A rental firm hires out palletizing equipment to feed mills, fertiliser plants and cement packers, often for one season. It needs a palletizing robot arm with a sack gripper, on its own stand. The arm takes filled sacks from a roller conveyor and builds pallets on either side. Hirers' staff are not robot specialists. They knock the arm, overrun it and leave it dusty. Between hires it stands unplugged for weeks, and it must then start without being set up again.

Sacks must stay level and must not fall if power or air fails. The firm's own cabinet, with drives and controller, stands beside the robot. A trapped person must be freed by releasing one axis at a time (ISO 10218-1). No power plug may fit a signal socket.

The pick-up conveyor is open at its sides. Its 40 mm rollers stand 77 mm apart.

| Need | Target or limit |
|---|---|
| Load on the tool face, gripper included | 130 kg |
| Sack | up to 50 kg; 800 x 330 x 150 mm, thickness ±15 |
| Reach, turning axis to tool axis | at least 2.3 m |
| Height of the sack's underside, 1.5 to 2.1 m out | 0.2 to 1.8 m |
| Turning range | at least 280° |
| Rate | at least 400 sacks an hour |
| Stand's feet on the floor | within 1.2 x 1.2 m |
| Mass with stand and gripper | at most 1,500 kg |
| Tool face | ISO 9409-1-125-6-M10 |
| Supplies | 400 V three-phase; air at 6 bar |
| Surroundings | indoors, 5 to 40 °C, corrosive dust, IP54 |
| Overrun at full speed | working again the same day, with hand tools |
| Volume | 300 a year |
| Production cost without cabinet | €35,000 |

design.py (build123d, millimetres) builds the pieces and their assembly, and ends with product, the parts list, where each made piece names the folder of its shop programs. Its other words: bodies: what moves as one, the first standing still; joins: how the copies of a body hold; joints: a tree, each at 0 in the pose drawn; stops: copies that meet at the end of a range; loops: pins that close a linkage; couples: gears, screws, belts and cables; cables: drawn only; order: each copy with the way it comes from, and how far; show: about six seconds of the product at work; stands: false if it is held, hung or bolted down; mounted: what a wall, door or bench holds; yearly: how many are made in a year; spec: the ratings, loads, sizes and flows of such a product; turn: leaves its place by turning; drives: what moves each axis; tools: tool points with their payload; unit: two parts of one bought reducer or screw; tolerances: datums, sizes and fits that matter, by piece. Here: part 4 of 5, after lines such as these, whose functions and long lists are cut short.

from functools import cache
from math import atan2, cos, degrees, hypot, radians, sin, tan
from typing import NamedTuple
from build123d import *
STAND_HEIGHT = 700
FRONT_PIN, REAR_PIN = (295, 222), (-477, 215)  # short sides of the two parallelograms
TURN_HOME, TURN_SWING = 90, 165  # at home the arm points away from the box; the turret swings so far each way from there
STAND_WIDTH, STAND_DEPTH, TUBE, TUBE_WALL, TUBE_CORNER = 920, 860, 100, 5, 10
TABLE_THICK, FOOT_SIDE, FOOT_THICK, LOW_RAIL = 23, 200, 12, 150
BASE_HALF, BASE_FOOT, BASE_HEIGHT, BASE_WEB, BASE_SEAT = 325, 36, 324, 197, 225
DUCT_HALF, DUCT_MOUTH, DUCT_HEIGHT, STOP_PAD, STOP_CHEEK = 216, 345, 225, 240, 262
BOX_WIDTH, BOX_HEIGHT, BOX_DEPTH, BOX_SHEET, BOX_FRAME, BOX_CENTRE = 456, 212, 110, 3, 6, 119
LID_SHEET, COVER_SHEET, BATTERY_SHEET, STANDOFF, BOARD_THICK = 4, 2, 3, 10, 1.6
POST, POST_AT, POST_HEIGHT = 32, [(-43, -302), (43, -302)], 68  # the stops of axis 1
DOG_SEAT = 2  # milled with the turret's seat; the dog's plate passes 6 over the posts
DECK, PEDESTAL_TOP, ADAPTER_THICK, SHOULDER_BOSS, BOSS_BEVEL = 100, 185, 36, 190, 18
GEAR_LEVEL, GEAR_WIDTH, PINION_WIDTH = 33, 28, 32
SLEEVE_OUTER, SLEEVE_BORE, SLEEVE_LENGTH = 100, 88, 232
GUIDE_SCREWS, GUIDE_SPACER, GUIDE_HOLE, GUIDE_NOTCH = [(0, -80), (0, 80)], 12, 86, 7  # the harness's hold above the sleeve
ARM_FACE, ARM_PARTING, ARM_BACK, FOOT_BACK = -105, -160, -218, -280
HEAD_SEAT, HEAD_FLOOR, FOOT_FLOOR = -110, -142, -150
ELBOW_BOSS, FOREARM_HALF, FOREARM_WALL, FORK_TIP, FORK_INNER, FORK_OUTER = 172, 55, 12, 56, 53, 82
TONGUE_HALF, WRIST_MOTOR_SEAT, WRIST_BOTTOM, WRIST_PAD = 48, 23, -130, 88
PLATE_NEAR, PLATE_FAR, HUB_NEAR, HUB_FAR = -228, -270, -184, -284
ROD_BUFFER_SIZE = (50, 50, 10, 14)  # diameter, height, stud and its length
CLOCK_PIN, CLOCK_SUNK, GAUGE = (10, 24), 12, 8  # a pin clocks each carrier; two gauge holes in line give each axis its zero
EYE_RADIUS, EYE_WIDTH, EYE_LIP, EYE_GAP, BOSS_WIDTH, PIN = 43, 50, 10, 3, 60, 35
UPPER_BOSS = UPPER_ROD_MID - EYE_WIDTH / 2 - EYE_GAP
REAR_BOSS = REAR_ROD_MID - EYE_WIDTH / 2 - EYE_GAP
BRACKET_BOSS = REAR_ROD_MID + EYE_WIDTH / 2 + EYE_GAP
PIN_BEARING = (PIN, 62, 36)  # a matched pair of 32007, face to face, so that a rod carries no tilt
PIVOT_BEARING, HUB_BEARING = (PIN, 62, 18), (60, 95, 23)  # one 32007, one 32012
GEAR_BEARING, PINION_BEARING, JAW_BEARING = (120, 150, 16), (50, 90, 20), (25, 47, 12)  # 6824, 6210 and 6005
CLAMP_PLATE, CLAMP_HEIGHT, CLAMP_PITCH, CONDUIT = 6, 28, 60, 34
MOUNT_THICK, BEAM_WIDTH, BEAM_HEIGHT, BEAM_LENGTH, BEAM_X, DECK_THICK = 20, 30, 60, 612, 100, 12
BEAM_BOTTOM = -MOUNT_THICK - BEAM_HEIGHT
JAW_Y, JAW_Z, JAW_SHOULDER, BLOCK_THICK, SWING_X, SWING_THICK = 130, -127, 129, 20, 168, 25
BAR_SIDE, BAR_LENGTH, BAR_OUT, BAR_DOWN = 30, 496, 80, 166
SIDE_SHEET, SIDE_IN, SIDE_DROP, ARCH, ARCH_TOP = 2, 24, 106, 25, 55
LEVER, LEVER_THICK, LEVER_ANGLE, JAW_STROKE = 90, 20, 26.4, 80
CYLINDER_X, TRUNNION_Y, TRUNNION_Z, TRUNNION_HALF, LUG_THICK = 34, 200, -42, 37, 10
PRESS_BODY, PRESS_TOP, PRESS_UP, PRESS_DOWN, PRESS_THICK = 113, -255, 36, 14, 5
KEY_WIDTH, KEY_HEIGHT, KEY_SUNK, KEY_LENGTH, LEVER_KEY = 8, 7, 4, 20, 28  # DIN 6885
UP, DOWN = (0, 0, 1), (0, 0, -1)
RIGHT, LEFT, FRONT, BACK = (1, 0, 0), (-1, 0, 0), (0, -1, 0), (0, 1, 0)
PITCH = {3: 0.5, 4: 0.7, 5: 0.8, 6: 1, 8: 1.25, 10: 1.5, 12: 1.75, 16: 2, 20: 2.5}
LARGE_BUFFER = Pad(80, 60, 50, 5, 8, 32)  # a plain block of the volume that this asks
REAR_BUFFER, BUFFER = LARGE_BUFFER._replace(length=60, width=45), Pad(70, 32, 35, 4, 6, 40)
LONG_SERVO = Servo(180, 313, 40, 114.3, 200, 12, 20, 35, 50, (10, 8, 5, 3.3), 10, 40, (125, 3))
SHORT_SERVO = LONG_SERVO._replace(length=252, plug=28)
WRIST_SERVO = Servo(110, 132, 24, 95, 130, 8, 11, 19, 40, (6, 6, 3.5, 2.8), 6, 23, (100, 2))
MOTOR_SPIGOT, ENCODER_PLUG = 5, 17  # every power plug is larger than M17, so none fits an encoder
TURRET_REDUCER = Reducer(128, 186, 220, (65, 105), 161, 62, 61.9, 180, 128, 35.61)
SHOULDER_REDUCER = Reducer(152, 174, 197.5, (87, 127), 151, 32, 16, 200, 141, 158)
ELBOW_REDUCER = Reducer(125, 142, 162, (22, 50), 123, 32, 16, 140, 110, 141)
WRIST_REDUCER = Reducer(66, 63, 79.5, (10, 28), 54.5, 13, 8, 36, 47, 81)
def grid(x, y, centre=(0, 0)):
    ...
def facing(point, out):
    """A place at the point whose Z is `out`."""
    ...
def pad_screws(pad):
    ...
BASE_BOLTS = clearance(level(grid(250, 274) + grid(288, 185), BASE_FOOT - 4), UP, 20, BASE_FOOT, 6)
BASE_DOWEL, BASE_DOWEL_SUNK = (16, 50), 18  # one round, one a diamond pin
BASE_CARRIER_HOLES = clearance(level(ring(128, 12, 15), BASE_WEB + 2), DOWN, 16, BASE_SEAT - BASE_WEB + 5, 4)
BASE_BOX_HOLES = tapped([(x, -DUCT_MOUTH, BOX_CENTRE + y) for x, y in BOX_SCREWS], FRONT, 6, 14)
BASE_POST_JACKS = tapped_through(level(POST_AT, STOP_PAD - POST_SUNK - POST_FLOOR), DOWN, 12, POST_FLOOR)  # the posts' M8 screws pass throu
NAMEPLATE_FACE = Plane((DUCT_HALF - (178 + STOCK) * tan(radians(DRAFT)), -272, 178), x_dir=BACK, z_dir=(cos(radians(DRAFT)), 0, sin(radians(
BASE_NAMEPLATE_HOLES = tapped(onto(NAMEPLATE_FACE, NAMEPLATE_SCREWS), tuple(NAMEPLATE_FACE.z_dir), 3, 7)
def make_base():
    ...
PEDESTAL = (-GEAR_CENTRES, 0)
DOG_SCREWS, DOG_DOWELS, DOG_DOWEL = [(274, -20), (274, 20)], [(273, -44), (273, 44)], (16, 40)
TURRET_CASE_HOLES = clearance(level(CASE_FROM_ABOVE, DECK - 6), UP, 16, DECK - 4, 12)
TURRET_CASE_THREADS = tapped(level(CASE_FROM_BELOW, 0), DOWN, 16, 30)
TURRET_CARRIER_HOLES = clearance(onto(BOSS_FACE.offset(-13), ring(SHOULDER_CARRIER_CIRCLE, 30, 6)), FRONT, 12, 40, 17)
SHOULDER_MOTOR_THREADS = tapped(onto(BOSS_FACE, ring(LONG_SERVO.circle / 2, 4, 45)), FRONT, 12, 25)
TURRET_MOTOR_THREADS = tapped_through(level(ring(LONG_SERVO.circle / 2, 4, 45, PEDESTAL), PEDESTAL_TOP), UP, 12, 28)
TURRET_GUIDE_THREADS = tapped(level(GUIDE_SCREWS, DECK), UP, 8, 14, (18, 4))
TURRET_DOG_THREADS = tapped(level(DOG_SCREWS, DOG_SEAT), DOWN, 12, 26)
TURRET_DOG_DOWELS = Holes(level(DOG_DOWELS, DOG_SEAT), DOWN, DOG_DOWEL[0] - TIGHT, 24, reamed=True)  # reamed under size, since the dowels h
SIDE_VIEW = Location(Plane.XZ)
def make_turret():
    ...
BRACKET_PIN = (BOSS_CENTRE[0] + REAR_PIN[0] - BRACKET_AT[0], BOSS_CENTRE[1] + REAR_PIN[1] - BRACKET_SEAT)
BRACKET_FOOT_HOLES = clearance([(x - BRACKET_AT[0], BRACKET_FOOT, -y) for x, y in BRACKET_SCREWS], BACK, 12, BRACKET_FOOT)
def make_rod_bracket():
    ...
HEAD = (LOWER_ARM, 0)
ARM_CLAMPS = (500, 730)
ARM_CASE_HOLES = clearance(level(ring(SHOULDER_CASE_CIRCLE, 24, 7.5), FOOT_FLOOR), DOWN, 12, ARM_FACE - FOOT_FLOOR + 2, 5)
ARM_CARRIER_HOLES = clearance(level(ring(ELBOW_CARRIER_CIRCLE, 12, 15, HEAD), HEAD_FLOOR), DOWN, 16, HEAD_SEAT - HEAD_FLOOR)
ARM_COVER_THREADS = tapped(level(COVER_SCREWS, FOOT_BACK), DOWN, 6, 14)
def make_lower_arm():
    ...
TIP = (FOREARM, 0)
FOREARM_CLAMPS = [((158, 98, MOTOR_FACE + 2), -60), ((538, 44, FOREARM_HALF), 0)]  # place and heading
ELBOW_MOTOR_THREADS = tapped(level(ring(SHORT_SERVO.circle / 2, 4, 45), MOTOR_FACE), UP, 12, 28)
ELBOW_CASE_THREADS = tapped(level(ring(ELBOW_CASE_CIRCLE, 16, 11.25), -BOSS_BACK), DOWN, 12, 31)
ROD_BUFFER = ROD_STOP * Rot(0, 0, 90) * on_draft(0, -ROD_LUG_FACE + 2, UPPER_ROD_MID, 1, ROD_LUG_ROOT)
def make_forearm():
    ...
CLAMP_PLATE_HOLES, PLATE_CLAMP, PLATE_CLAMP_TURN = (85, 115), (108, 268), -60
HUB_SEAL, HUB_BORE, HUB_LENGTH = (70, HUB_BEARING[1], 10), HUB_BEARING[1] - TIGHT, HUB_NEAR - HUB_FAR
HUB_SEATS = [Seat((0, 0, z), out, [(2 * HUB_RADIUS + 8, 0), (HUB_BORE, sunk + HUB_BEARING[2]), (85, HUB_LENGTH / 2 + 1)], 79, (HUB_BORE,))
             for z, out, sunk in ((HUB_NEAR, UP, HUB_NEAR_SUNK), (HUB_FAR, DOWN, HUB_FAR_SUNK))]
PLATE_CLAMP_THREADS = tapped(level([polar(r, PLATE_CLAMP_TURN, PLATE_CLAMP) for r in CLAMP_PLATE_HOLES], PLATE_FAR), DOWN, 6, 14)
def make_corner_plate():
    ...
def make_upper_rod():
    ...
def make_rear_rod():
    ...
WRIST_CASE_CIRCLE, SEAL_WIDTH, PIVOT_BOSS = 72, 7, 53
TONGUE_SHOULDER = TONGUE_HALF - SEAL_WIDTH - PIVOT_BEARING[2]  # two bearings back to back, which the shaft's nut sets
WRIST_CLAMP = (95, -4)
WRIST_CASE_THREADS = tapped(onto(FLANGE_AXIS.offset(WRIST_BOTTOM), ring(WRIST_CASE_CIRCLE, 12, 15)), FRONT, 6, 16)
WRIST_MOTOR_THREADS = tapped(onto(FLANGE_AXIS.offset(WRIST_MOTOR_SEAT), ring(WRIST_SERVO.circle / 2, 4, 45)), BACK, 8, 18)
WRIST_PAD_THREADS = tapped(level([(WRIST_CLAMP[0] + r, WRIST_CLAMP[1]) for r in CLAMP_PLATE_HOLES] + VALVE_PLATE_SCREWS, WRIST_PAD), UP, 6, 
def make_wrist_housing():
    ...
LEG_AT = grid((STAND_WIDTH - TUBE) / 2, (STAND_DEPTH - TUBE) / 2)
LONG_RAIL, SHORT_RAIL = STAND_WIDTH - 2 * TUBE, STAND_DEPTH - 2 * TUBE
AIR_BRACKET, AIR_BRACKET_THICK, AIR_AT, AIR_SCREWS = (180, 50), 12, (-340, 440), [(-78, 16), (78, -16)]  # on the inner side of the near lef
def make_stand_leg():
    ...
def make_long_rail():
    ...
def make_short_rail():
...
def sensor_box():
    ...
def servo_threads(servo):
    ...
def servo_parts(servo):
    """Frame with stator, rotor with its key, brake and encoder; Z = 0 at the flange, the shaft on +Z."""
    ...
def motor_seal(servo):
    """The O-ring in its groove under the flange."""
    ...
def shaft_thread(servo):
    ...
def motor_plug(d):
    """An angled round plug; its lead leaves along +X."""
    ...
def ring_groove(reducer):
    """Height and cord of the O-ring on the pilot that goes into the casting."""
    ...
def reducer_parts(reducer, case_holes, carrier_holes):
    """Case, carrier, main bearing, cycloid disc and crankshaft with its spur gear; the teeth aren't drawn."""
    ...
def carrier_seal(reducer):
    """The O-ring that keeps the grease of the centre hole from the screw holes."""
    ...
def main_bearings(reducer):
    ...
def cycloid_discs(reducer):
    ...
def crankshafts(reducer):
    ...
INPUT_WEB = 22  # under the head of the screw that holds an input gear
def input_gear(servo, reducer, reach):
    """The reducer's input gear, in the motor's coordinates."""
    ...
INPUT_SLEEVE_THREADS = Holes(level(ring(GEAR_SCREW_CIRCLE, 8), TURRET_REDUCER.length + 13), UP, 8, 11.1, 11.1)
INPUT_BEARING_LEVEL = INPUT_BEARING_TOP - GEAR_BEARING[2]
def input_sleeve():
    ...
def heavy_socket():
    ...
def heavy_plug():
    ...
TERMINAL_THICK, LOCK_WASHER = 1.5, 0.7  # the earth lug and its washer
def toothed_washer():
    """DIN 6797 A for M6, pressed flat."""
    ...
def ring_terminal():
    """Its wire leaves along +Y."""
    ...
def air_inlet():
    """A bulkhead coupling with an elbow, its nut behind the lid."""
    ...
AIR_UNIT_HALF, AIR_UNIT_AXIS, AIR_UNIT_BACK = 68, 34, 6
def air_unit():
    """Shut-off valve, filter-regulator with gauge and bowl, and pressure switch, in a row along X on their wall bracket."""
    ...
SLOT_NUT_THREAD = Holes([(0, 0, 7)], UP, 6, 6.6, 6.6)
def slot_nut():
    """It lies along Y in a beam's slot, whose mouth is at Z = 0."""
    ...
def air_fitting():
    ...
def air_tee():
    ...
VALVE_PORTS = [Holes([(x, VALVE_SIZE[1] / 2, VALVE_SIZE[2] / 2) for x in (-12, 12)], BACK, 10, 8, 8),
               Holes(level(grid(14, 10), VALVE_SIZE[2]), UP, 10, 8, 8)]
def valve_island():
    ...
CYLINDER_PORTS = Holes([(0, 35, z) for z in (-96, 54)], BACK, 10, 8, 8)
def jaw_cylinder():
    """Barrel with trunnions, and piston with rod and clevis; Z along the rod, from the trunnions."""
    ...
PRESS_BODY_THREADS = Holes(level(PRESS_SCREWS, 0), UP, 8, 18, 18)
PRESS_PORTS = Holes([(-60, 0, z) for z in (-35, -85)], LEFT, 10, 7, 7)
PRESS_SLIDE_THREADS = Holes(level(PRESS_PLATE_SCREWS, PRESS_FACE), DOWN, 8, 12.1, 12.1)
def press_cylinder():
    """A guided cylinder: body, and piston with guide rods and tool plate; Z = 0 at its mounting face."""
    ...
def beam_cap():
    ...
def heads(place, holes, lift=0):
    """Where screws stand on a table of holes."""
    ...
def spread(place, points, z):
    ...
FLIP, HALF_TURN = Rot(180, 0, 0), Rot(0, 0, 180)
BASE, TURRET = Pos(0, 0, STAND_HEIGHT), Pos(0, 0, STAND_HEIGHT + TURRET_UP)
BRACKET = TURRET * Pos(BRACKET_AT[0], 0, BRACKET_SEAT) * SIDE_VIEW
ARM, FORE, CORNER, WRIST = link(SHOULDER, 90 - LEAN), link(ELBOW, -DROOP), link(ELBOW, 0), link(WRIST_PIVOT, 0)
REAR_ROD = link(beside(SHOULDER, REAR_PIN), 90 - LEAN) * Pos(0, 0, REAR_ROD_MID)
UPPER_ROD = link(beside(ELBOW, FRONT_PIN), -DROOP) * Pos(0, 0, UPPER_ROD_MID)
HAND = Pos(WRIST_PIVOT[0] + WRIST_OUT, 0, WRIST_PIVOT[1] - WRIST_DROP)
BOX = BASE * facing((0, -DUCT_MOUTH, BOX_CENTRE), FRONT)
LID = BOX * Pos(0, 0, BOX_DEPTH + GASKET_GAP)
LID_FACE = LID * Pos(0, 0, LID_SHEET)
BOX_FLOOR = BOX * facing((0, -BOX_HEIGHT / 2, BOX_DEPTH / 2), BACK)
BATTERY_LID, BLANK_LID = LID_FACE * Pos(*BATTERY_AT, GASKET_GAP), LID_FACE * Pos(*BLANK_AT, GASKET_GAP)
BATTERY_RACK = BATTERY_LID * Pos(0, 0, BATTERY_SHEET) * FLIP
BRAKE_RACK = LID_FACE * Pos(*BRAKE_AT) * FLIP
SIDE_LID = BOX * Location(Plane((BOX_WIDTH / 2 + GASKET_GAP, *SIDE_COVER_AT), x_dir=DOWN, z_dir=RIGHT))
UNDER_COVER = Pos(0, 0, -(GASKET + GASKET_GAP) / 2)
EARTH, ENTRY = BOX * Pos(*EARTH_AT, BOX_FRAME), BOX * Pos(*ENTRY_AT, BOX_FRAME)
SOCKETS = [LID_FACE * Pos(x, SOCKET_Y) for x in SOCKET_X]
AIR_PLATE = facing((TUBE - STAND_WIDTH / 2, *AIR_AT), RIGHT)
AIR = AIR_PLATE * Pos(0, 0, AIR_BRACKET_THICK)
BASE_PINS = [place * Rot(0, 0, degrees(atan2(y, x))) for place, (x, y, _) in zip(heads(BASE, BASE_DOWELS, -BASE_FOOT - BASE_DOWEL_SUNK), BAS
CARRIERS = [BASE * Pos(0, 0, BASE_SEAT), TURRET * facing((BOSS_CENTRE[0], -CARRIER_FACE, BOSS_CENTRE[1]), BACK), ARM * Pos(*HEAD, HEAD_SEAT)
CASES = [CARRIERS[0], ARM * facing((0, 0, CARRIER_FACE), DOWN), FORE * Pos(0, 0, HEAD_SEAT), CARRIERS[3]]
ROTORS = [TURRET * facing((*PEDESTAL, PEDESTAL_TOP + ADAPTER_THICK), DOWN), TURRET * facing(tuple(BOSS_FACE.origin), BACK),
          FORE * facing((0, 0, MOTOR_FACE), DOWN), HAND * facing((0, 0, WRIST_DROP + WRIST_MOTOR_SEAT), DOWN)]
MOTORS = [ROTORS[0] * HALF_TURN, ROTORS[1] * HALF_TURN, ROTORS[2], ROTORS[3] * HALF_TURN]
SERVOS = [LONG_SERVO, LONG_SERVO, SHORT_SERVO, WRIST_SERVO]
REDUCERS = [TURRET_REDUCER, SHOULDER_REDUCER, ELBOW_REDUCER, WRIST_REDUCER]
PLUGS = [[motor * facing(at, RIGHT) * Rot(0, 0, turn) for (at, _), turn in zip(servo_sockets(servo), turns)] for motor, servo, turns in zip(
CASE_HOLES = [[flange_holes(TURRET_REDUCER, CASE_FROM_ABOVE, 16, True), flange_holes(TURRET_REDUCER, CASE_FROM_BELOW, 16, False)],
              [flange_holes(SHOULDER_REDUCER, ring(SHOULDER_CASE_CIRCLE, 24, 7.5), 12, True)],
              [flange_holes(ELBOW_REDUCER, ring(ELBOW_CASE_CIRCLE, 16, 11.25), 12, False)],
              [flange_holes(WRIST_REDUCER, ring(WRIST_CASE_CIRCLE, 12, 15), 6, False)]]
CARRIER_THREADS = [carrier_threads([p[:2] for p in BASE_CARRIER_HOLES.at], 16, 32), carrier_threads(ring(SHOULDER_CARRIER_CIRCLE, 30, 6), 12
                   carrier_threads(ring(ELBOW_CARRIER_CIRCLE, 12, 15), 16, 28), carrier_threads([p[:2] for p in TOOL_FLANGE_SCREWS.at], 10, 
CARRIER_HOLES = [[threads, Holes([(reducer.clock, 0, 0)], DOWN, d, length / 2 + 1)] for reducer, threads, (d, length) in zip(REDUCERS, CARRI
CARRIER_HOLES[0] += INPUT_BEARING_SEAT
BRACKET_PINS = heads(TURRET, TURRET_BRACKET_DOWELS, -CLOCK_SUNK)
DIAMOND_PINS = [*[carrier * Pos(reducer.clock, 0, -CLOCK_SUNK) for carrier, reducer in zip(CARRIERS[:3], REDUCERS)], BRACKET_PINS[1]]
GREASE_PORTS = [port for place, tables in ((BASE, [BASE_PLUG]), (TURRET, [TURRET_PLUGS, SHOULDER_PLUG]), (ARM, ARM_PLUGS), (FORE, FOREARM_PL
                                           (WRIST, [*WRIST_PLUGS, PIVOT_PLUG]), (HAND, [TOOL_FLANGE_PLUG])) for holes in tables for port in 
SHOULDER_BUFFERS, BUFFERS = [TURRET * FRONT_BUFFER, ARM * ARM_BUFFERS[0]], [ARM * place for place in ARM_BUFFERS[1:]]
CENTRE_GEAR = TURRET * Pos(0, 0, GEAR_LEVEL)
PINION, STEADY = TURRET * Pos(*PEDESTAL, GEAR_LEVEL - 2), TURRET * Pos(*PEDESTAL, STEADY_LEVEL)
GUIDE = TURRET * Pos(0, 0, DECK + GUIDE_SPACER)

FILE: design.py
BRIDGE_DROP = TABLE_THICK + TUBE + CLAMP_PLATE
BRIDGE = BASE * Pos(0, 0, -BRIDGE_DROP) * Rot(0, 0, TURN_HOME)  # its notch points away from the box, so the two grommets line up at home

# The four rod ends: rear rod at bracket and corner plate, upper rod at corner plate and wrist
EYES = [REAR_ROD * facing((0, 0, EYE_WIDTH / 2), DOWN), REAR_ROD * Pos(*HEAD, -EYE_WIDTH / 2), UPPER_ROD * Pos(0, 0, -EYE_WIDTH / 2), UPPER_ROD * Pos(*TIP, -EYE_WIDTH / 2)]
PINS = [BRACKET * facing((*BRACKET_PIN, BRACKET_BOSS + BOSS_WIDTH), DOWN), CORNER * Pos(*REAR_PIN, REAR_BOSS - BOSS_WIDTH),
        CORNER * Pos(*FRONT_PIN, UPPER_BOSS - BOSS_WIDTH), WRIST * Pos(*FRONT_PIN, UPPER_BOSS - BOSS_WIDTH)]
PIN_BEARINGS = [eye * Pos(0, 0, EYE_LIP) for eye in EYES]
PIVOT_BEARINGS = [WRIST * turn * Pos(0, 0, TONGUE_SHOULDER) for turn in (Pos(), FLIP)]
PLATE_SHAFT, HUB = ARM * facing((*HEAD, HEAD_FLOOR), DOWN), CORNER * facing((0, 0, HUB_NEAR), DOWN)
HUB_CAP = HUB * Pos(0, 0, HUB_LENGTH)
HUB_BEARINGS = [CORNER * facing(seat.at, seat.out) * Pos(0, 0, -seat.steps[1][1]) for seat in HUB_SEATS]
WRIST_SHAFT, FORK_CAP = FORE * facing((*TIP, FORK_OUTER), DOWN), FORE * facing((*TIP, -FORK_OUTER), DOWN)
FOOT_COVER = ARM * facing((0, 0, FOOT_BACK), DOWN)
CLAMP_PLATES = [CORNER * Pos(*PLATE_CLAMP, PLATE_FAR) * Rot(0, 0, PLATE_CLAMP_TURN) * FLIP, WRIST * Pos(*WRIST_CLAMP, WRIST_PAD)]
CLAMPS = [*[ARM * facing((x, 0, ARM_BACK), DOWN) for x in ARM_CLAMPS], *[FORE * Pos(at) * Rot(0, 0, turn) for at, turn in FOREARM_CLAMPS], *[p * Pos(0, 0, CLAMP_PLATE) for p in CLAMP_PLATES]]
VALVE = WRIST * Pos(*VALVE_AT, WRIST_PAD + CLAMP_PLATE)

SIDES = [HAND, HAND * HALF_TURN]  # far and near half of the gripper
JAWS = [side * Location(Plane.YZ.shift_origin((0, JAW_Y, JAW_Z))) for side in SIDES]
JAW_ENDS = [jaw * turn for jaw in JAWS for turn in (Rot(0, 0, 0), Rot(0, 180, 0))]
BARS = [side * Pos(0, JAW_Y + BAR_OUT, JAW_Z - BAR_DOWN) for side in SIDES]
LEVERS = [jaw * Pos(0, 0, -CYLINDER_X - LEVER_THICK / 2) for jaw in JAWS]
SWING_ARMS = [jaw * Pos(0, 0, z) for jaw in JAWS for z in (SWING_X, -SWING_X - SWING_THICK)]
CROSS_PLATES = [side * Pos(0, 0, BEAM_BOTTOM - DECK_THICK) for side in SIDES]
ROD_WAY = tuple(Vector(0, -TRUNNION_Y - JAW_Y - LEVER_PIN[0], JAW_Z + LEVER_PIN[1] - TRUNNION_Z).normalized())
CYLINDERS = [side * facing((CYLINDER_X, TRUNNION_Y, TRUNNION_Z), ROD_WAY) for side in SIDES[::-1]]  # each works the jaw across from it
LUGS = [side * Location(Plane.YZ.offset(x - LUG_THICK / 2)) * Pos(TRUNNION_Y, TRUNNION_Z) for side in SIDES[::-1] for x in LUG_X]
CLEVIS_PINS = [jaw * Pos(*LEVER_PIN, -CYLINDER_X - CLEVIS_WIDTH / 2) for jaw in JAWS]
BEAMS = [HAND * Pos(s * BEAM_X, 0, BEAM_BOTTOM + BEAM_HEIGHT / 2) * SIDE_VIEW for s in (-1, 1)]
BEAM_WASHERS = [p for plate_ in CROSS_PLATES for p in heads(plate_, CROSS_THREADS, BEAM_HEIGHT)]
FRAME_WASHERS = spread(HAND, grid(BEAM_X, MOUNT_BOLT_Y), 0)
BEAM_SLEEVES = [p * Pos(0, 0, -BEAM_HEIGHT) for p in BEAM_WASHERS] + spread(HAND, [p[:2] for p in MOUNT_BEAM_HOLES[1].at], BEAM_BOTTOM)
KEYS = [[jaw * facing((shaft / 2 - KEY_SUNK, 0, z), RIGHT) * Rot(0, 0, 90) for z, shaft, _ in JAW_KEYS] for jaw in JAWS]
SENSORS = HAND * Pos(*SENSOR_AT)
PRESS = HAND * Pos(0, 0, BEAM_BOTTOM - DECK_THICK)
PRESS_PLATE = HAND * Pos(0, 0, PRESS_TOP - PRESS_THICK)
FITTINGS = [*heads(VALVE, VALVE_PORTS[0]), *heads(VALVE, VALVE_PORTS[1]), *[p for c in CYLINDERS for p in heads(c, CYLINDER_PORTS, 0.5)], *heads(PRESS, PRESS_PORTS)]

# Every screw: its standard size and where its copies stand.
# Those in reducers, stops and turning shafts are class 12.9; all on the moving links go in with thread locker
SCREWS = {
    "Base bolt": ("ISO4017 M20x55", heads(BASE, BASE_BOLTS, 3)),
    "Post screw": ("ISO4017 M8x30", heads(BASE, BASE_POST_JACKS, 3)),
    "Air unit screw": ("ISO4762 M6x16", spread(AIR, AIR_SCREWS, AIR_UNIT_BACK)),
    "Nameplate screw": ("ISO7380 M3x6", heads(BASE, BASE_NAMEPLATE_HOLES, 1)),
    "Box screw": ("ISO4762 M6x16", heads(BASE, BASE_BOX_HOLES, BOX_FRAME)),
    "Earth screw": ("ISO4762 M6x20", [EARTH * Pos(0, 0, TERMINAL_THICK + LOCK_WASHER)]),
    "Lid screw": ("ISO7380 M5x12", spread(LID_FACE, LID_SCREWS, 0)),
    "Socket screw": ("ISO4762 M4x8", spread(LID_FACE, SOCKET_SCREWS, 4)),
    "Cover screw": ("ISO7380 M4x10", spread(BATTERY_LID, BATTERY_SCREWS, BATTERY_SHEET) + spread(BLANK_LID, BLANK_SCREWS, COVER_SHEET)),
    "Side cover screw": ("ISO7380 M3x8", spread(SIDE_LID, SIDE_COVER_SCREWS, COVER_SHEET)),
    "Entry screw": ("ISO4762 M5x20", spread(ENTRY, ENTRY_SCREWS, ENTRY_SIZE[2] - 3)),
    "Guide screw": ("ISO4762 M8x30", spread(GUIDE, GUIDE_SCREWS, CLAMP_PLATE)),
    "Board screw": ("ISO4762 M3x6", spread(BATTERY_RACK, BOARD_POSTS, STANDOFF + BOARD_THICK) + spread(BRAKE_RACK, BOARD_POSTS, STANDOFF + BOARD_THICK)),
    "Turret carrier screw": ("ISO4762 M16x55", heads(BASE, BASE_CARRIER_HOLES)),
    "Deck screw": ("ISO4762 M16x130", heads(TURRET, TURRET_CASE_HOLES)),
    "Turret case screw": ("ISO4762 M16x65", heads(TURRET, TURRET_CASE_THREADS, 40)),
    "Centre gear screw": ("ISO4762 M8x25", heads(CENTRE_GEAR, CENTRE_GEAR_HOLES)),
    "Pinion screw": ("ISO4762 M10x80", [ROTORS[0] * Pos(0, 0, LONG_SERVO.shaft_length + PINION_WEB)]),
    "Turret motor screw": ("ISO4762 M12x80", heads(TURRET, TURRET_MOTOR_THREADS, ADAPTER_THICK + LONG_SERVO.flange)),
    "Dog screw": ("ISO4762 M12x40", heads(TURRET, TURRET_DOG_THREADS, DOG_PLATE[2])),
    "Large buffer screw": ("ISO4762 M8x20", [p for pad in SHOULDER_BUFFERS for p in spread(pad, pad_screws(LARGE_BUFFER), LARGE_BUFFER.back)]),
    "Buffer screw": ("ISO4762 M6x16", [p for pad in BUFFERS for p in spread(pad, pad_screws(BUFFER), BUFFER.back)]),
    "Bracket screw": ("ISO4762 M12x40", heads(BRACKET, BRACKET_FOOT_HOLES)),
    "Shoulder carrier screw": ("ISO4762 M12x60", heads(TURRET, TURRET_CARRIER_HOLES)),
    "Shoulder case screw": ("ISO4762 M12x80", heads(ARM, ARM_CASE_HOLES)),
    "Foot cover screw": ("ISO7380 M6x12", heads(ARM, ARM_COVER_THREADS, BOX_SHEET)),
    "Motor screw": ("ISO4762 M12x40", heads(TURRET, SHOULDER_MOTOR_THREADS, LONG_SERVO.flange) + heads(FORE, ELBOW_MOTOR_THREADS, SHORT_SERVO.flange)),
    "Input screw": ("ISO4762 M10x40", [rotor * Pos(0, 0, LONG_SERVO.shaft_length + INPUT_WEB) for rotor in ROTORS[1:3]]),
    "Elbow carrier screw": ("ISO4762 M16x55", heads(ARM, ARM_CARRIER_HOLES)),
    "Elbow case screw": ("ISO4762 M12x55", heads(FORE, ELBOW_CASE_THREADS, 28)),
    "Plate shaft screw": ("ISO4762 M10x30", heads(PLATE_SHAFT, PLATE_SHAFT_HOLES)),
    "Hub cap screw": ("ISO4762 M6x20", heads(HUB_CAP, HUB_CAP_HOLES)),

    "Pin screw": ("ISO4762 M6x20", [p for pin in PINS for p in heads(pin, ROD_PIN_HOLES)]),
    "Cap screw": ("ISO4762 M5x16", [p for eye in EYES for p in heads(eye * Pos(0, 0, EYE_WIDTH), EYE_CAP_HOLES)] + heads(FORK_CAP, FORK_CAP_HOLES)),
    "Wrist shaft screw": ("ISO7380 M6x20", heads(WRIST_SHAFT, WRIST_SHAFT_HOLES)),
    "Wrist case screw": ("ISO4762 M6x30", heads(WRIST, WRIST_CASE_THREADS, 18)),
    "Wrist motor screw": ("ISO4762 M8x25", heads(WRIST, WRIST_MOTOR_THREADS, WRIST_SERVO.flange)),
    "Wrist input screw": ("ISO4762 M6x35", [ROTORS[3] * Pos(0, 0, WRIST_SERVO.shaft_length + INPUT_WEB)]),
    "Flange screw": ("ISO4762 M10x20", heads(HAND, TOOL_FLANGE_SCREWS)),
    "Clamp screw": ("ISO4762 M6x16", [p for clamp in CLAMPS[:4] for p in spread(clamp, [(0, -CLAMP_PITCH / 2), (0, CLAMP_PITCH / 2)], 6)]),
    "Short clamp screw": ("ISO4762 M6x12", [p for clamp in CLAMPS[4:] for p in spread(clamp, [(0, -CLAMP_PITCH / 2), (0, CLAMP_PITCH / 2)], 6)]),
    "Plate screw": ("ISO4762 M6x16", heads(CORNER, PLATE_CLAMP_THREADS, CLAMP_PLATE) + heads(WRIST, WRIST_PAD_THREADS, CLAMP_PLATE)),
    "Valve screw": ("ISO4762 M5x35", spread(VALVE, VALVE_SCREWS, VALVE_SIZE[2] - 4)),
    "Tool screw": ("ISO4762 M10x25", heads(HAND, MOUNT_FLANGE_HOLES)),
    "Frame bolt": ("ISO4762 M8x100", [p * Pos(0, 0, 3) for p in FRAME_WASHERS]),
    "Beam bolt": ("ISO4762 M8x75", [p * Pos(0, 0, 3) for p in BEAM_WASHERS]),
    "Sensor box screw": ("ISO4762 M5x20", spread(SENSORS, SENSOR_SCREWS, SENSOR_BOX[2] - 4)),
    "Block screw": ("ISO4762 M8x25", [p for plate_ in CROSS_PLATES for p in heads(plate_, CROSS_BLOCK_HOLES)]),
    "Lug screw": ("ISO4762 M6x25", [p * Pos(0, 0, -DECK_THICK) * FLIP for plate_ in CROSS_PLATES[::-1] for p in heads(plate_, CROSS_LUG_HOLES)]),
    "Lever screw": ("ISO4026 M8x12", [p for lever in LEVERS for p in heads(lever, LEVER_THREAD, JAW_MIDDLE / 2 - SLIP + 12 - 28)]),
    "Shaft end screw": ("ISO4017 M8x16", [end * Pos(0, 0, SWING_X + SWING_THICK + 3) for end in JAW_ENDS]),
    "Bar bolt": ("ISO4017 M10x40", [p for arm in SWING_ARMS for p in heads(arm, SWING_BOLT_HOLE)]),
    "Side plate screw": ("ISO4017 M6x16", [p for bar in BARS for p in heads(bar, BAR_PLATE_THREADS, SIDE_SHEET)]),
    "Slot screw": ("ISO4762 M6x20", [p * FLIP for p in spread(PRESS, SLOT_NUTS, 0)]),
    "Press screw": ("ISO4762 M8x25", heads(PRESS, PRESS_BODY_THREADS, DECK_THICK)),
    "Press plate screw": ("ISO7380 M8x16", heads(PRESS, PRESS_SLIDE_THREADS, PRESS_THICK)),
}


def screws(name):
    size, places = SCREWS[name]
    return [place * screw(size) for place in places]


def each(places, piece):
    return [place * piece for place in places]


if __name__ == "__main__":
    gears = [reducer_parts(*sizes) for sizes in zip(REDUCERS, CASE_HOLES, CARRIER_HOLES)]
    motors = [servo_parts(servo) for servo in SERVOS]
    barrel, piston = jaw_cylinder()
    press_body, press_slide = press_cylinder()
    rail_levels = (LOW_RAIL, STAND_HEIGHT - TABLE_THICK - TUBE / 2)
    assembly = Compound(children=[
        *each(spread(Pos(), LEG_AT, 0), make_stand_foot()),  # Stand foot
        *each(spread(Pos(), LEG_AT, FOOT_THICK), make_stand_leg()),  # Stand leg
        *each([facing((-LONG_RAIL / 2, s * LEG_AT[0][1], z), RIGHT) for z in rail_levels for s in (1, -1)], make_long_rail()),  # Long rail
        *each([facing((s * LEG_AT[0][0], -SHORT_RAIL / 2, z), BACK) for z in rail_levels for s in (1, -1)], make_short_rail()),  # Short rail
        Pos(0, 0, STAND_HEIGHT - TABLE_THICK) * make_stand_top(),  # Stand top-1
        AIR_PLATE * make_air_bracket(),  # Air bracket-1
        BRIDGE * make_harness_bridge(),  # Harness bridge-1
        AIR * air_unit(),  # Air unit-1
        BASE * make_base(),  # Base-1
        BASE_PINS[0] * dowel(*BASE_DOWEL),  # Base dowel-1
        BASE_PINS[1] * diamond_pin(*BASE_DOWEL, BASE_DOWEL_SUNK),  # Base diamond pin-1
        *each(DIAMOND_PINS, diamond_pin(*CLOCK_PIN, CLOCK_SUNK)),  # Diamond pin
        *each(heads(BASE, BASE_BOLTS), washer(21, 37, 3)),  # Base washer
        *each(spread(BASE, POST_AT, STOP_PAD), make_stop_post()),  # Stop post
        *each(heads(BASE, BASE_POST_JACKS), washer(9, 28, 3)),  # Post washer
        BASE * NAMEPLATE_FACE.location * make_nameplate(),  # Nameplate-1
        BASE * Pos(0, 0, BASE_SEAT - 22) * make_cable_sleeve(),  # Cable sleeve-1
        BOX * make_box_hood(),  # Box hood-1
        BOX_FLOOR * make_box_floor(),  # Box floor-1
        BOX * make_rear_frame(),  # Rear frame-1
        BOX * Pos(0, 0, BOX_DEPTH - BOX_FRAME) * make_front_frame(),  # Front frame-1
        LID * make_box_lid(),  # Box lid-1
        BATTERY_LID * make_battery_cover(),  # Battery cover-1
        BLANK_LID * make_blanking_plate(),  # Blanking plate-1
        SIDE_LID * make_side_cover(),  # Side cover-1
        LID * UNDER_COVER * make_lid_gasket(),  # Lid gasket-1
        BATTERY_LID * UNDER_COVER * make_battery_gasket(),  # Battery gasket-1
        BLANK_LID * UNDER_COVER * make_blanking_gasket(),  # Blanking gasket-1
        SIDE_LID * UNDER_COVER * make_side_gasket(),  # Side gasket-1
        *each(spread(BATTERY_RACK, BOARD_POSTS, 0) + spread(BRAKE_RACK, BOARD_POSTS, 0), washer(3, CLINCH_HOLE, STANDOFF)),  # Standoff
        BATTERY_RACK * Pos(0, 0, STANDOFF) * make_battery_board(),  # Battery board-1
        BRAKE_RACK * Pos(0, 0, STANDOFF) * make_brake_board(),  # Brake board-1
        EARTH * ring_terminal(),  # Earth lug-1
        EARTH * Pos(0, 0, TERMINAL_THICK) * toothed_washer(),  # Toothed washer-1
        ENTRY * entry_frame(),  # Cable entry-1
        *each(SOCKETS, heavy_socket()),  # Harness socket
        *each(SOCKETS, heavy_plug()),  # Harness plug
        *each(spread(LID_FACE, AIR_INLETS, 0), air_inlet()),  # Air inlet
        *each(spread(LID, AIR_INLETS, -6), nut(14, 19, 6)),  # Inlet nut
        CASES[0] * gears[0][0],  # Turret reducer case-1
        CARRIERS[0] * gears[0][1],  # Turret reducer carrier-1
        *each([CARRIERS[0] * p for p in main_bearings(TURRET_REDUCER)], gears[0][2]),  # Turret main bearing
        *each([CARRIERS[0] * p for p in cycloid_discs(TURRET_REDUCER)], gears[0][3]),  # Turret cycloid disc
        *each([CARRIERS[0] * p for p in crankshafts(TURRET_REDUCER)], gears[0][4]),  # Turret crankshaft
        CARRIERS[0] * input_sleeve(),  # Turret input gear-1
        CARRIERS[0] * Pos(0, 0, INPUT_BEARING_LEVEL) * bearing(GEAR_BEARING)[0],  # Input bearing inner-1
        CARRIERS[0] * Pos(0, 0, INPUT_BEARING_LEVEL) * bearing(GEAR_BEARING)[1],  # Input bearing outer-1
        CASES[0] * Pos(0, 0, ring_groove(TURRET_REDUCER)[0]) * o_ring(367, 3),  # Turret case seal-1
        CARRIERS[0] * carrier_seal(TURRET_REDUCER),  # Turret carrier seal-1
        CENTRE_GEAR * make_centre_gear(),  # Centre gear-1
        CENTRE_GEAR * Pos(0, 0, GEAR_WIDTH + 3) * bearing(GEAR_BEARING)[0],  # Gear bearing inner-1
        CENTRE_GEAR * Pos(0, 0, GEAR_WIDTH + 3) * bearing(GEAR_BEARING)[1],  # Gear bearing outer-1
        PINION * make_turret_pinion(),  # Turret pinion-1
        STEADY * bearing(PINION_BEARING)[0],  # Pinion bearing inner-1
        STEADY * bearing(PINION_BEARING)[1],  # Pinion bearing outer-1
        TURRET * make_turret(),  # Turret-1
        TURRET * Pos(0, 0, DECK) * FLIP * lip_seal(SLEEVE_OUTER, 120, 12),  # Sleeve seal-1
        *each(heads(TURRET, TURRET_GUIDE_THREADS), washer(8.4, 16, GUIDE_SPACER)),  # Guide spacer
        GUIDE * make_harness_guide(),  # Harness guide-1
        *each([GUIDE, BRIDGE], harness_grommet()),  # Harness grommet
        TURRET * Pos(*PEDESTAL, PEDESTAL_TOP) * make_motor_adapter(),  # Motor adapter-1
        TURRET * Pos(0, 0, DOG_SEAT) * make_stop_dog(),  # Stop dog-1
        *each(heads(TURRET, TURRET_DOG_DOWELS, DOG_PLATE[2] - DOG_DOWEL[1]), dowel(*DOG_DOWEL)),  # Dog dowel
        BRACKET * make_rod_bracket(),  # Rod bracket-1
        BRACKET_PINS[0] * dowel(*CLOCK_PIN),  # Bracket dowel-1
        *each(MOTORS[:2], motors[0][0]),  # Large motor stator
        *each(ROTORS[:2], motors[0][1]),  # Large motor rotor
        *each(MOTORS[:2], motors[0][2]),  # Large motor brake
        *each(MOTORS[:2], motors[0][3]),  # Large motor encoder
        MOTORS[2] * motors[2][0],  # Elbow motor stator-1
        ROTORS[2] * motors[2][1],  # Elbow motor rotor-1
        MOTORS[2] * motors[2][2],  # Elbow motor brake-1
        MOTORS[2] * motors[2][3],  # Elbow motor encoder-1
        MOTORS[3] * motors[3][0],  # Wrist motor stator-1
        ROTORS[3] * motors[3][1],  # Wrist motor rotor-1
        MOTORS[3] * motors[3][2],  # Wrist motor brake-1
        MOTORS[3] * motors[3][3],  # Wrist motor encoder-1
        *each([plugs[0] for plugs in PLUGS[:2]], motor_plug(LONG_SERVO.plug)),  # Power plug
        PLUGS[2][0] * motor_plug(SHORT_SERVO.plug),  # Elbow plug-1
        PLUGS[3][0] * motor_plug(WRIST_SERVO.plug),  # Wrist plug-1
        *each([plugs[1] for plugs in PLUGS], motor_plug(ENCODER_PLUG)),  # Small plug
        *each([*MOTORS[:3], MOTORS[0] * Pos(0, 0, ADAPTER_THICK)], motor_seal(LONG_SERVO)),  # Motor seal
        MOTORS[3] * motor_seal(WRIST_SERVO),  # Wrist motor seal-1
        CASES[1] * gears[1][0],  # Shoulder reducer case-1
        CARRIERS[1] * gears[1][1],  # Shoulder reducer carrier-1
        *each([CARRIERS[1] * p for p in main_bearings(SHOULDER_REDUCER)], gears[1][2]),  # Shoulder main bearing
        *each([CARRIERS[1] * p for p in cycloid_discs(SHOULDER_REDUCER)], gears[1][3]),  # Shoulder cycloid disc
        *each([CARRIERS[1] * p for p in crankshafts(SHOULDER_REDUCER)], gears[1][4]),  # Shoulder crankshaft
        ROTORS[1] * input_gear(LONG_SERVO, SHOULDER_REDUCER, 197),  # Shoulder input gear-1
        CASES[1] * Pos(0, 0, ring_groove(SHOULDER_REDUCER)[0]) * o_ring(343, 3),  # Shoulder case seal-1
        CARRIERS[1] * carrier_seal(SHOULDER_REDUCER),  # Shoulder carrier seal-1
        ARM * make_lower_arm(),  # Lower arm-1
        FOOT_COVER * make_foot_cover(),  # Foot cover-1
        SHOULDER_BUFFERS[0] * block_buffer(LARGE_BUFFER),  # Large buffer-1
        SHOULDER_BUFFERS[1] * block_buffer(REAR_BUFFER),  # Rear buffer-1
        *each(BUFFERS, block_buffer(BUFFER)),  # Buffer
        FORE * ROD_BUFFER * buffer(*ROD_BUFFER_SIZE),  # Rod buffer-1
        CASES[2] * gears[2][0],  # Elbow reducer case-1
        CARRIERS[2] * gears[2][1],  # Elbow reducer carrier-1
        *each([CARRIERS[2] * p for p in main_bearings(ELBOW_REDUCER)], gears[2][2]),  # Elbow main bearing
        *each([CARRIERS[2] * p for p in cycloid_discs(ELBOW_REDUCER)], gears[2][3]),  # Elbow cycloid disc
        *each([CARRIERS[2] * p for p in crankshafts(ELBOW_REDUCER)], gears[2][4]),  # Elbow crankshaft
        ROTORS[2] * input_gear(SHORT_SERVO, ELBOW_REDUCER, 77),  # Elbow input gear-1
        CASES[2] * Pos(0, 0, ring_groove(ELBOW_REDUCER)[0]) * o_ring(279, 3),  # Elbow case seal-1
        CARRIERS[2] * carrier_seal(ELBOW_REDUCER),  # Elbow carrier seal-1
        FORE * make_forearm(),  # Forearm-1
        PLATE_SHAFT * make_plate_shaft(),  # Plate shaft-1
        CORNER * make_corner_plate(),  # Corner plate-1
        *each(HUB_BEARINGS, single_taper(HUB_BEARING)[0]),  # Hub bearing inner
        *each(HUB_BEARINGS, single_taper(HUB_BEARING)[1]),  # Hub bearing outer
        HUB * lip_seal(*HUB_SEAL),  # Hub seal-1
        PLATE_SHAFT * Pos(0, 0, HUB_JOURNAL) * locknut(HUB_NUT),  # Hub nut-1
        HUB_CAP * make_hub_cap(),  # Hub cap-1
        REAR_ROD * make_rear_rod(),  # Rear rod-1
        UPPER_ROD * make_upper_rod(),  # Upper rod-1
        *each(PINS, make_rod_pin()),  # Rod pin
        *each([eye * Pos(0, 0, -EYE_GAP) for eye in EYES], make_pin_spacer()),  # Pin spacer
        *each(PIN_BEARINGS, bearing(PIN_BEARING, True)[0]),  # Pin bearing inner
        *each(PIN_BEARINGS, bearing(PIN_BEARING, True)[1]),  # Pin bearing outer
        *each([eye * Pos(0, 0, 1.5) for eye in EYES], lip_seal(SPACER_OUTER, 55, SEAL_WIDTH)),  # Eye seal
        *each([pin * Pos(0, 0, PIN_JOURNAL) for pin in PINS] + [WRIST_SHAFT * Pos(0, 0, WRIST_JOURNAL + 1)], locknut(PIN_NUT)),  # Pin nut
        *each([eye * Pos(0, 0, EYE_WIDTH) for eye in EYES], make_eye_cap()),  # Eye cap
        WRIST * make_wrist_housing(),  # Wrist housing-1
        WRIST_SHAFT * make_wrist_shaft(),  # Wrist shaft-1
        *each(PIVOT_BEARINGS, single_taper(PIVOT_BEARING)[0]),  # Pivot bearing inner
        *each(PIVOT_BEARINGS, single_taper(PIVOT_BEARING)[1]),  # Pivot bearing outer
        WRIST_SHAFT * Pos(0, 0, FORK_OUTER - PIVOT_SPACER_HALF) * make_pivot_spacer(),  # Pivot spacer-1
        WRIST_SHAFT * Pos(0, 0, WRIST_JOURNAL + 1) * FLIP * make_wrist_bush(),  # Wrist bush-1
        *each([WRIST * turn * Pos(0, 0, TONGUE_HALF) * FLIP for turn in (Pos(), FLIP)], lip_seal(42, PIVOT_BEARING[1], SEAL_WIDTH)),  # Tongue seal
        FORK_CAP * make_fork_cap(),  # Fork cap-1
        CASES[3] * gears[3][0],  # Wrist reducer case-1
        CARRIERS[3] * gears[3][1],  # Wrist reducer carrier-1
        *each([CARRIERS[3] * p for p in main_bearings(WRIST_REDUCER)], gears[3][2]),  # Wrist main bearing
        *each([CARRIERS[3] * p for p in cycloid_discs(WRIST_REDUCER)], gears[3][3]),  # Wrist cycloid disc
        *each([CARRIERS[3] * p for p in crankshafts(WRIST_REDUCER)], gears[3][4]),  # Wrist crankshaft
        ROTORS[3] * input_gear(WRIST_SERVO, WRIST_REDUCER, 125),  # Wrist input gear-1
        CASES[3] * Pos(0, 0, ring_groove(WRIST_REDUCER)[0]) * o_ring(123, 2),  # Wrist case seal-1
        CARRIERS[3] * carrier_seal(WRIST_REDUCER),  # Wrist carrier seal-1
        HAND * make_tool_flange(),  # Tool flange-1
        CARRIERS[3] * Pos(WRIST_REDUCER.clock, 0, -FLANGE_PIN[1] / 2) * diamond_pin(*FLANGE_PIN, FLANGE_PIN[1] / 2, FLANGE_PIN_PLAY),  # Flange dowel-1
        *each(GREASE_PORTS, grease_plug()),  # Grease plug
        *each(CLAMP_PLATES, make_clamp_plate()),  # Clamp plate
        *each(CLAMPS, conduit_clamp()),  # Conduit clamp
        WRIST * Pos(0, 0, WRIST_PAD) * make_valve_plate(),  # Valve plate-1
        VALVE * valve_island(),  # Valve island-1
        *each(FITTINGS[:6] + FITTINGS[8:], air_fitting()),  # Air fitting
        *each(FITTINGS[6:8], air_tee()),  # Air tee
        HAND * make_gripper_mount(),  # Gripper mount-1
        HAND * Pos(*TOOL_DOWEL, -12) * dowel(10, 24),  # Tool dowel-1
        SENSORS * sensor_box(),  # Sensor box-1
        *each(BEAMS, make_gripper_beam()),  # Gripper beam

        *each(BEAM_SLEEVES, make_beam_sleeve()),  # Beam sleeve
        *each(spread(HAND, [p[:2] for p in MOUNT_BEAM_HOLES[0].at], BEAM_BOTTOM), make_locating_sleeve()),  # Locating sleeve
        *each(BEAM_WASHERS + FRAME_WASHERS, washer(9, 28, 3)),  # Beam washer
        *each(spread(HAND, SLOT_NUTS, BEAM_BOTTOM), slot_nut()),  # Slot nut
        *each([beam * turn * Pos(0, 0, BEAM_LENGTH / 2) for beam in BEAMS for turn in (Pos(), FLIP)], beam_cap()),  # Beam cap
        *each(CROSS_PLATES, make_cross_plate()),  # Cross plate
        *each([end * Pos(0, 0, JAW_SHOULDER) for end in JAW_ENDS], make_bearing_block()),  # Bearing block
        *each([end * Pos(0, 0, JAW_SHOULDER) for end in JAW_ENDS], sealed_bearing(JAW_BEARING)[0]),  # Jaw bearing inner
        *each([end * Pos(0, 0, JAW_SHOULDER) for end in JAW_ENDS], sealed_bearing(JAW_BEARING)[1]),  # Jaw bearing outer
        *each(JAWS, make_jaw_shaft()),  # Jaw shaft
        *each([end * Pos(0, 0, JAW_SHOULDER + JAW_BEARING[2]) for end in JAW_ENDS], make_jaw_spacer()),  # Jaw spacer
        *each([keys[0] for keys in KEYS], parallel_key(LEVER_KEY)),  # Lever key
        *each([key for keys in KEYS for key in keys[1:]], parallel_key(KEY_LENGTH)),  # Key
        *each(LEVERS, make_jaw_lever()),  # Jaw lever
        *each(SWING_ARMS, make_swing_arm()),  # Swing arm
        *each([end * Pos(0, 0, SWING_X + SWING_THICK) for end in JAW_ENDS], washer(9, 28, 3)),  # End washer
        *each(BARS, make_finger_bar()),  # Finger bar
        *each([bar * Pos(0, 0, -BAR_SIDE / 2) for bar in BARS], make_side_plate()),  # Side plate
        *each([bar * Pos(x, 0, 0) for bar in BARS for x in FINGER_X], make_finger()),  # Finger
        *each([bar * Pos(x, 0, -BAR_SIDE / 2 - SIDE_SHEET - FINGER_NUT[2]) * Rot(0, 0, 30) for bar in BARS for x in FINGER_X], nut(*FINGER_NUT)),  # Finger nut
        *each([bar * Pos(x, 0, BAR_SIDE / 2) * Rot(0, 0, 30) for bar in BARS for x in FINGER_X], nylon_nut(*FINGER_NUT)),  # Finger locknut
        *each(LUGS, make_trunnion_lug()),  # Trunnion lug
        *each(LUGS, lathed(bush(TRUNNION, TRUNNION_BUSH + 0.08, LUG_THICK, 0.3))),  # Trunnion bush
        *each(CYLINDERS, barrel),  # Jaw cylinder
        *each(CYLINDERS, piston),  # Jaw piston
        *each(CLEVIS_PINS, make_clevis_pin()),  # Clevis pin
        *each([pin * Pos(0, 0, CLEVIS_WIDTH + 0.3) * Rot(0, 0, -90) for pin in CLEVIS_PINS], e_clip()),  # Clevis clip
        PRESS * make_press_mount(),  # Press mount-1
        PRESS * press_body,  # Press cylinder-1
        PRESS * press_slide,  # Press slide-1
        PRESS_PLATE * make_press_plate(),  # Press plate-1
        *screws("Base bolt"),  # Base bolt
        *screws("Post screw"),  # Post screw
        *screws("Air unit screw"),  # Air unit screw
        *screws("Nameplate screw"),  # Nameplate screw
        *screws("Box screw"),  # Box screw
        *screws("Earth screw"),  # Earth screw
        *screws("Lid screw"),  # Lid screw
        *screws("Socket screw"),  # Socket screw
        *screws("Cover screw"),  # Cover screw
        *screws("Side cover screw"),  # Side cover screw
        *screws("Entry screw"),  # Entry screw
        *screws("Guide screw"),  # Guide screw
        *screws("Board screw"),  # Board screw
        *screws("Turret carrier screw"),  # Turret carrier screw
        *screws("Deck screw"),  # Deck screw
        *screws("Turret case screw"),  # Turret case screw
        *screws("Centre gear screw"),  # Centre gear screw
        *screws("Pinion screw"),  # Pinion screw
        *screws("Turret motor screw"),  # Turret motor screw
        *screws("Dog screw"),  # Dog screw
        *screws("Large buffer screw"),  # Large buffer screw
        *screws("Buffer screw"),  # Buffer screw
        *screws("Bracket screw"),  # Bracket screw
        *screws("Shoulder carrier screw"),  # Shoulder carrier screw
        *screws("Shoulder case screw"),  # Shoulder case screw
        *screws("Foot cover screw"),  # Foot cover screw
        *screws("Motor screw"),  # Motor screw
        *screws("Input screw"),  # Input screw
        *screws("Elbow carrier screw"),  # Elbow carrier screw
        *screws("Elbow case screw"),  # Elbow case screw
        *screws("Plate shaft screw"),  # Plate shaft screw
        *screws("Hub cap screw"),  # Hub cap screw
        *screws("Pin screw"),  # Pin screw
        *screws("Cap screw"),  # Cap screw
        *screws("Wrist shaft screw"),  # Wrist shaft screw
        *screws("Wrist case screw"),  # Wrist case screw
        *screws("Wrist motor screw"),  # Wrist motor screw
        *screws("Wrist input screw"),  # Wrist input screw
        *screws("Flange screw"),  # Flange screw
        *screws("Clamp screw"),  # Clamp screw
        *screws("Short clamp screw"),  # Short clamp screw
        *screws("Plate screw"),  # Plate screw
        *screws("Valve screw"),  # Valve screw
        *screws("Tool screw"),  # Tool screw
        *screws("Frame bolt"),  # Frame bolt
        *screws("Beam bolt"),  # Beam bolt
        *screws("Sensor box screw"),  # Sensor box screw
        *screws("Block screw"),  # Block screw
        *screws("Lug screw"),  # Lug screw
        *screws("Lever screw"),  # Lever screw
        *screws("Shaft end screw"),  # Shaft end screw
        *screws("Bar bolt"),  # Bar bolt
        *screws("Side plate screw"),  # Side plate screw
        *screws("Slot screw"),  # Slot screw
        *screws("Press screw"),  # Press screw
        *screws("Press plate screw"),  # Press plate screw
    ])

ORANGE, TEAL, RED, BLACK = "#f08a12 paint", "#2f8f86 paint", "#d2492a paint", "black paint"
IRON, STEEL, ALLOY, CAST_ALLOY = "ductile iron", "mild steel S235", "aluminium 6061-T6", "aluminium A356"
SHAFT_STEEL, GEAR_STEEL, TURNING_STEEL, STAINLESS = "alloy steel 42CrMo4", "case-hardening steel 16MnCr5", "steel C45", "stainless steel 304"
AXES = ["Turret", "Shoulder", "Elbow", "Wrist"]
MOTOR_COPIES = [("Large motor", 1), ("Large motor", 2), ("Elbow motor", 1), ("Wrist motor", 1)]


def made(material, finish, *names):
    return {name: {"folder": name.lower().replace(" ", "_"), "material": material, "finish": finish} for name in names}


def bought(name, finish, grams, material="steel", threads=()):
    return {"bought": name, "finish": finish, "material": material, "grams": grams, **({"threads": list(threads)} if threads else {})}


def female(*tables, pitch=None):
    return [{"male": False, "d": h.d, "pitch": pitch or PITCH[h.d], "from": list(p), "to": list(Vector(p) - Vector(h.out) * h.thread)} for h in tables if h.thread for p in h.at]


def male(d, length, pitch=None, start=0):
    return [{"male": True, "d": d, "pitch": pitch or PITCH[d], "from": [0, 0, start], "to": [0, 0, start - length]}]


def nut_thread(size):
    return [{"male": False, "d": size[0], "pitch": size[1], "from": [0, 0, 0], "to": [0, 0, size[3]]}]


def reducer_pieces(k, name, *grams):
    axis, parts = AXES[k], ("reducer case", "reducer carrier", "main bearing", "cycloid disc", "crankshaft", "input gear")
    threads = {"reducer case": female(*CASE_HOLES[k]), "reducer carrier": female(CARRIER_THREADS[k]), "input gear": female(INPUT_SLEEVE_THREADS) if k == 0 else []}
    return {f"{axis} {part}": bought(name, "#b8650c paint" if part == "reducer case" else "steel", mass, threads=threads.get(part, ())) for part, mass in zip(parts, grams)}


def motor_pieces(motor, servo, name, grams):
    return {f"{motor} stator": bought(name, "#17181b paint", round(0.66 * grams), threads=female(*servo_threads(servo), pitch=1)),
            f"{motor} rotor": bought(name, "steel", round(0.23 * grams), threads=female(shaft_thread(servo))),
            f"{motor} brake": bought(name, "zinc steel", round(0.1 * grams)), f"{motor} encoder": bought(name, "black plastic", round(0.01 * grams), "PBT")}


def bearing_pieces(piece, name, grams):
    return {f"{piece} inner": bought(name, "steel", round(0.6 * grams)), f"{piece} outer": bought(name, "steel", round(0.4 * grams))}


def planned(profile, nut_size):
    end = max(z for _, z in profile)
    return [{"male": True, "d": nut_size[0], "pitch": nut_size[1], "from": [0, 0, end], "to": [0, 0, end - nut_size[3] - 2 + NUT_RELIEF / 2]}]


HOLLOW_REDUCER = "hollow cycloidal reducer with its input bearing, RV-320C class, 35.61:1, 3136 N m"
PIECES = {
    **made(STEEL, TEAL, "Stand foot", "Stand leg", "Long rail", "Short rail", "Stand top", "Air bracket"),
    **made(IRON, ORANGE, "Base", "Turret", "Rod bracket", "Lower arm", "Corner plate", "Rear rod", "Upper rod"),
    **made(CAST_ALLOY, ORANGE, "Forearm", "Wrist housing"),
    **made(STEEL, ORANGE, "Box hood", "Box floor", "Rear frame", "Front frame", "Box lid", "Blanking plate", "Side cover", "Foot cover"),
    **made("foam", "black rubber", "Lid gasket", "Battery gasket", "Blanking gasket", "Side gasket"),
    **made(STEEL, BLACK, "Battery cover", "Clamp plate", "Valve plate"),
    **made(STEEL, RED, "Swing arm", "Jaw lever", "Press plate"),
    **made(ALLOY, ORANGE, "Eye cap", "Fork cap", "Hub cap"),
    **made(ALLOY, "#17181b paint", "Motor adapter"),
    **made(ALLOY, "aluminium", "Gripper mount", "Cross plate", "Bearing block", "Trunnion lug", "Finger bar", "Press mount"),
    **made("aluminium 6063-T6", "aluminium", "Gripper beam"),
    **made("aluminium 5052-H32", "aluminium", "Nameplate"),
    **made(SHAFT_STEEL, ORANGE, "Rod pin", "Wrist shaft"),
    **made("structural steel S355", ORANGE, "Stop post"),
    **made(SHAFT_STEEL, ORANGE, "Stop dog"),
    **made(SHAFT_STEEL, "blackened steel", "Plate shaft", "Tool flange"),
    **made(TURNING_STEEL, "blackened steel", "Pin spacer", "Wrist bush", "Cable sleeve"),
    **made(TURNING_STEEL, "zinc steel", "Jaw shaft", "Jaw spacer", "Clevis pin", "Beam sleeve", "Locating sleeve"),
    **made(SHAFT_STEEL, "steel", "Centre gear"),
    **made(GEAR_STEEL, "steel", "Turret pinion"),
    **made(STAINLESS, "stainless steel", "Finger", "Side plate"),
    **made("FR4", "green", "Battery board", "Brake board"),
    **made(STEEL, BLACK, "Harness guide"),
    **made(TURNING_STEEL, "blackened steel", "Pivot spacer"),
    **made(STEEL, TEAL, "Harness bridge"),
    **reducer_pieces(0, HOLLOW_REDUCER, 30000, 30000, 2000, 5000, 1000, 2400),
    **bearing_pieces("Input bearing", HOLLOW_REDUCER, 530),
    **reducer_pieces(1, "cycloidal reducer, RV-700N class, 395 across, 159:1 (158:1 at its case), 7000 N m", 29000, 36000, 2200, 6200, 2300, 1100),
    **reducer_pieces(2, "cycloidal reducer, RV-320E class, 141:1, 3136 N m", 14000, 17500, 1150, 3200, 1200, 530),
    **reducer_pieces(3, "cycloidal reducer, RV-42N class, 81:1, 412 N m", 2400, 2350, 125, 350, 120, 220),
    **motor_pieces("Large motor", LONG_SERVO, "AC servo motor 180 frame 400 V 7.5 kW 48 N m, short shaft 35 x 50, 24 V brake, absolute encoder, thermal protector", 35000),
    **motor_pieces("Elbow motor", SHORT_SERVO, "AC servo motor 180 frame 400 V 4.5 kW 28.6 N m, short shaft 35 x 50, 24 V brake, absolute encoder, thermal protector", 26000),
    **motor_pieces("Wrist motor", WRIST_SERVO, "AC servo motor 110 frame 400 V 1.5 kW 6 N m, 24 V brake, absolute encoder, thermal protector", 6400),
    **bearing_pieces("Pin bearing", "tapered roller bearings 32007, matched pair 35 x 62 x 36", 450),
    **bearing_pieces("Pivot bearing", "tapered roller bearing 32007, 35 x 62 x 18", 220),
    **bearing_pieces("Hub bearing", "tapered roller bearing 32012, 60 x 95 x 23", 590),
    **bearing_pieces("Gear bearing", "ball bearing 6824, 120 x 150 x 16", 530),
    **bearing_pieces("Pinion bearing", "ball bearing 6210-2RS, sealed and greased for life, 50 x 90 x 20", 460),
    "Jaw bearing inner": {"bought": "BEARING 6005"}, "Jaw bearing outer": {"bought": "BEARING 6005"},
    **{name: {"bought": size} for name, (size, _) in SCREWS.items()},
    "Base dowel": {"bought": "ISO2338 16x50"}, "Tool dowel": {"bought": "ISO2338 10x24"}, "Base washer": {"bought": "ISO7089 M20"},
    "Bracket dowel": {"bought": "ISO2338 10x24"},
    "Flange dowel": bought("diamond locating pin 8 x 20, hardened and ground, shank s6, head 7.96", "steel", 6),
    "Dog dowel": bought("dowel pin ISO 8734 A 16 m6 x 40, hardened and ground", "steel", 62),
    "Base diamond pin": bought("diamond locating pin 16 x 50, hardened and ground, shank s6", "steel", 65),
    "Diamond pin": bought("diamond locating pin 10 x 24, hardened and ground, shank s6", "steel", 12),
    "Finger nut": {"bought": "ISO4032 M16"}, "Finger locknut": {"bought": "ISO7040 M16"}, "Clevis clip": {"bought": "DIN6799 9"}, "Standoff": {"bought": "STANDOFF M3x10"},
    "Turret case seal": {"bought": "ORING 367x3"}, "Shoulder case seal": {"bought": "ORING 343x3"}, "Elbow case seal": {"bought": "ORING 279x3"},
    "Wrist case seal": {"bought": "ORING 123x2"}, "Motor seal": {"bought": "ORING 125x3"}, "Wrist motor seal": {"bought": "ORING 100x2"},
    **{f"{axis} carrier seal": {"bought": f"ORING {r.face_ring}x{ring_groove(r)[1]}"} for axis, r in zip(AXES, REDUCERS)},
    "Sleeve seal": bought("radial shaft seal 100 x 120 x 12", "black rubber", 60, "rubber NBR"),
    "Hub seal": bought("radial shaft seal 70 x 95 x 10", "black rubber", 45, "rubber NBR"),
    "Eye seal": bought("radial shaft seal 42 x 55 x 7", "black rubber", 12, "rubber NBR"),
    "Tongue seal": bought("radial shaft seal 42 x 62 x 7", "black rubber", 18, "rubber NBR"),
    "Pin nut": bought("self-locking bearing nut with friction ring, M35 x 1.5", "steel", 55, threads=nut_thread(PIN_NUT)),
    "Hub nut": bought("self-locking bearing nut with friction ring, M60 x 2", "steel", 175, threads=nut_thread(HUB_NUT)),
    "Grease plug": bought("self-sealing screw plug M12 with hex socket", "blackened steel", 7, threads=male(12, 10)),
    "Buffer": bought("polyurethane block buffer 70 x 32 x 35, 95 Shore A, bonded to a steel back", "#9a7650 plastic", 145, "polyurethane"),
    "Rear buffer": bought("polyurethane block buffer 60 x 45 x 50, 95 Shore A, bonded to a steel back", "black plastic", 230, "polyurethane"),
    "Large buffer": bought("polyurethane block buffer 80 x 60 x 50, 95 Shore A, bonded to a steel back", "black plastic", 425, "polyurethane"),
    "Rod buffer": bought("polyurethane buffer 50 x 50, 95 Shore A, M10 stud", "black plastic", 160, "polyurethane", male(*ROD_BUFFER_SIZE[2:])),
    "Air unit": bought("air service unit G3/8 on its wall bracket: lockable shut-off valve, filter-regulator with gauge, pressure switch 24 V, push-in ports for 10 mm hose", "#1c1d20 plastic", 950, "aluminium"),
    "Slot nut": bought("slot nut M6 for slot 8", "zinc steel", 10, threads=female(SLOT_NUT_THREAD)),
    "Conduit clamp": bought("conduit holder 34", "dark grey plastic", 45, "PA6"),
    "Cable entry": bought("split cable entry frame 147 x 80 with gasket, grommets and strain relief, IP54", "black plastic", 190, "PA6"),
    "Harness grommet": bought("split five-way cable grommet with a locating nib, for an 86 hole", "black rubber", 80, "rubber NBR"),
    "Guide spacer": bought("spacer sleeve 16 x 8.4 x 12", "zinc steel", 14),
    "Sensor box": bought("sensor distribution box 24 V, six inputs", "black plastic", 55, "PBT"),
    "Power plug": bought("angled motor plug M40, 8 poles, 70 A 630 V, keyed", "zinc", 480, "zinc", male(LONG_SERVO.plug, 6, 1)),
    "Elbow plug": bought("angled motor plug M28, 6 poles, 50 A 500 V, keyed", "zinc", 210, "zinc", male(SHORT_SERVO.plug, 6, 1)),
    "Wrist plug": bought("angled motor plug M23, 6 poles, 28 A 630 V, keyed", "zinc", 140, "zinc", male(WRIST_SERVO.plug, 6, 1)),
    "Small plug": bought("angled encoder plug M17, 12 poles, 3 A 60 V, keyed", "zinc", 70, "zinc", male(ENCODER_PLUG, 6, 1)),
    "Harness socket": bought("heavy connector size 16B with levers, gasket, coding pins and modular inserts, 70 A 690 V", "#3a3b3e paint", 260, "aluminium"),
    "Harness plug": bought("heavy connector size 16B with levers, gasket, coding pins and modular inserts, 70 A 690 V", "#2b2b2d paint", 380, "aluminium"),
    "Air inlet": bought("self-sealing bulkhead elbow coupling M14 x 1 for 10 mm hose", "nickel", 55, "brass", male(14, 22, 1)),
    "Inlet nut": bought("bulkhead nut M14 x 1", "nickel", 7, "brass", nut_thread((14, 1, 19, 6))),
    "Air fitting": bought("push-in fitting M10 x 1 for 8 mm hose", "#2a3f8f plastic", 12, "brass", male(10, 6, 1)),
    "Air tee": bought("push-in run tee M10 x 1 for 8 mm hose", "#2a3f8f plastic", 16, "brass", male(10, 6, 1)),
    "Valve island": bought("valve island 24 V: a bistable and a spring-return 5/2 valve, inlet check valves, exhaust throttles, silencer", "#2a2b2e paint", 320, "aluminium", female(*VALVE_PORTS, pitch=1)),
    "Jaw cylinder": bought("cushioned air cylinder 63 x 80 with trunnions, clevis and reed switches", "aluminium", 1500, "aluminium", female(CYLINDER_PORTS, pitch=1)),
    "Jaw piston": bought("cushioned air cylinder 63 x 80 with trunnions, clevis and reed switches", "chrome", 1300),
    "Press cylinder": bought("guided air cylinder 40 x 50 with reed switches", "aluminium", 1500, "aluminium", female(PRESS_BODY_THREADS) + female(PRESS_PORTS, pitch=1)),
    "Press slide": bought("guided air cylinder 40 x 50 with reed switches", "chrome", 1000, threads=female(PRESS_SLIDE_THREADS)),
    "Trunnion bush": bought("plain bush 16 x 18 x 10, PTFE-lined, ISO 3547", "steel", 4),
    "Toothed washer": bought("toothed lock washer DIN 6797 A 6.4", "zinc steel", 0.3),
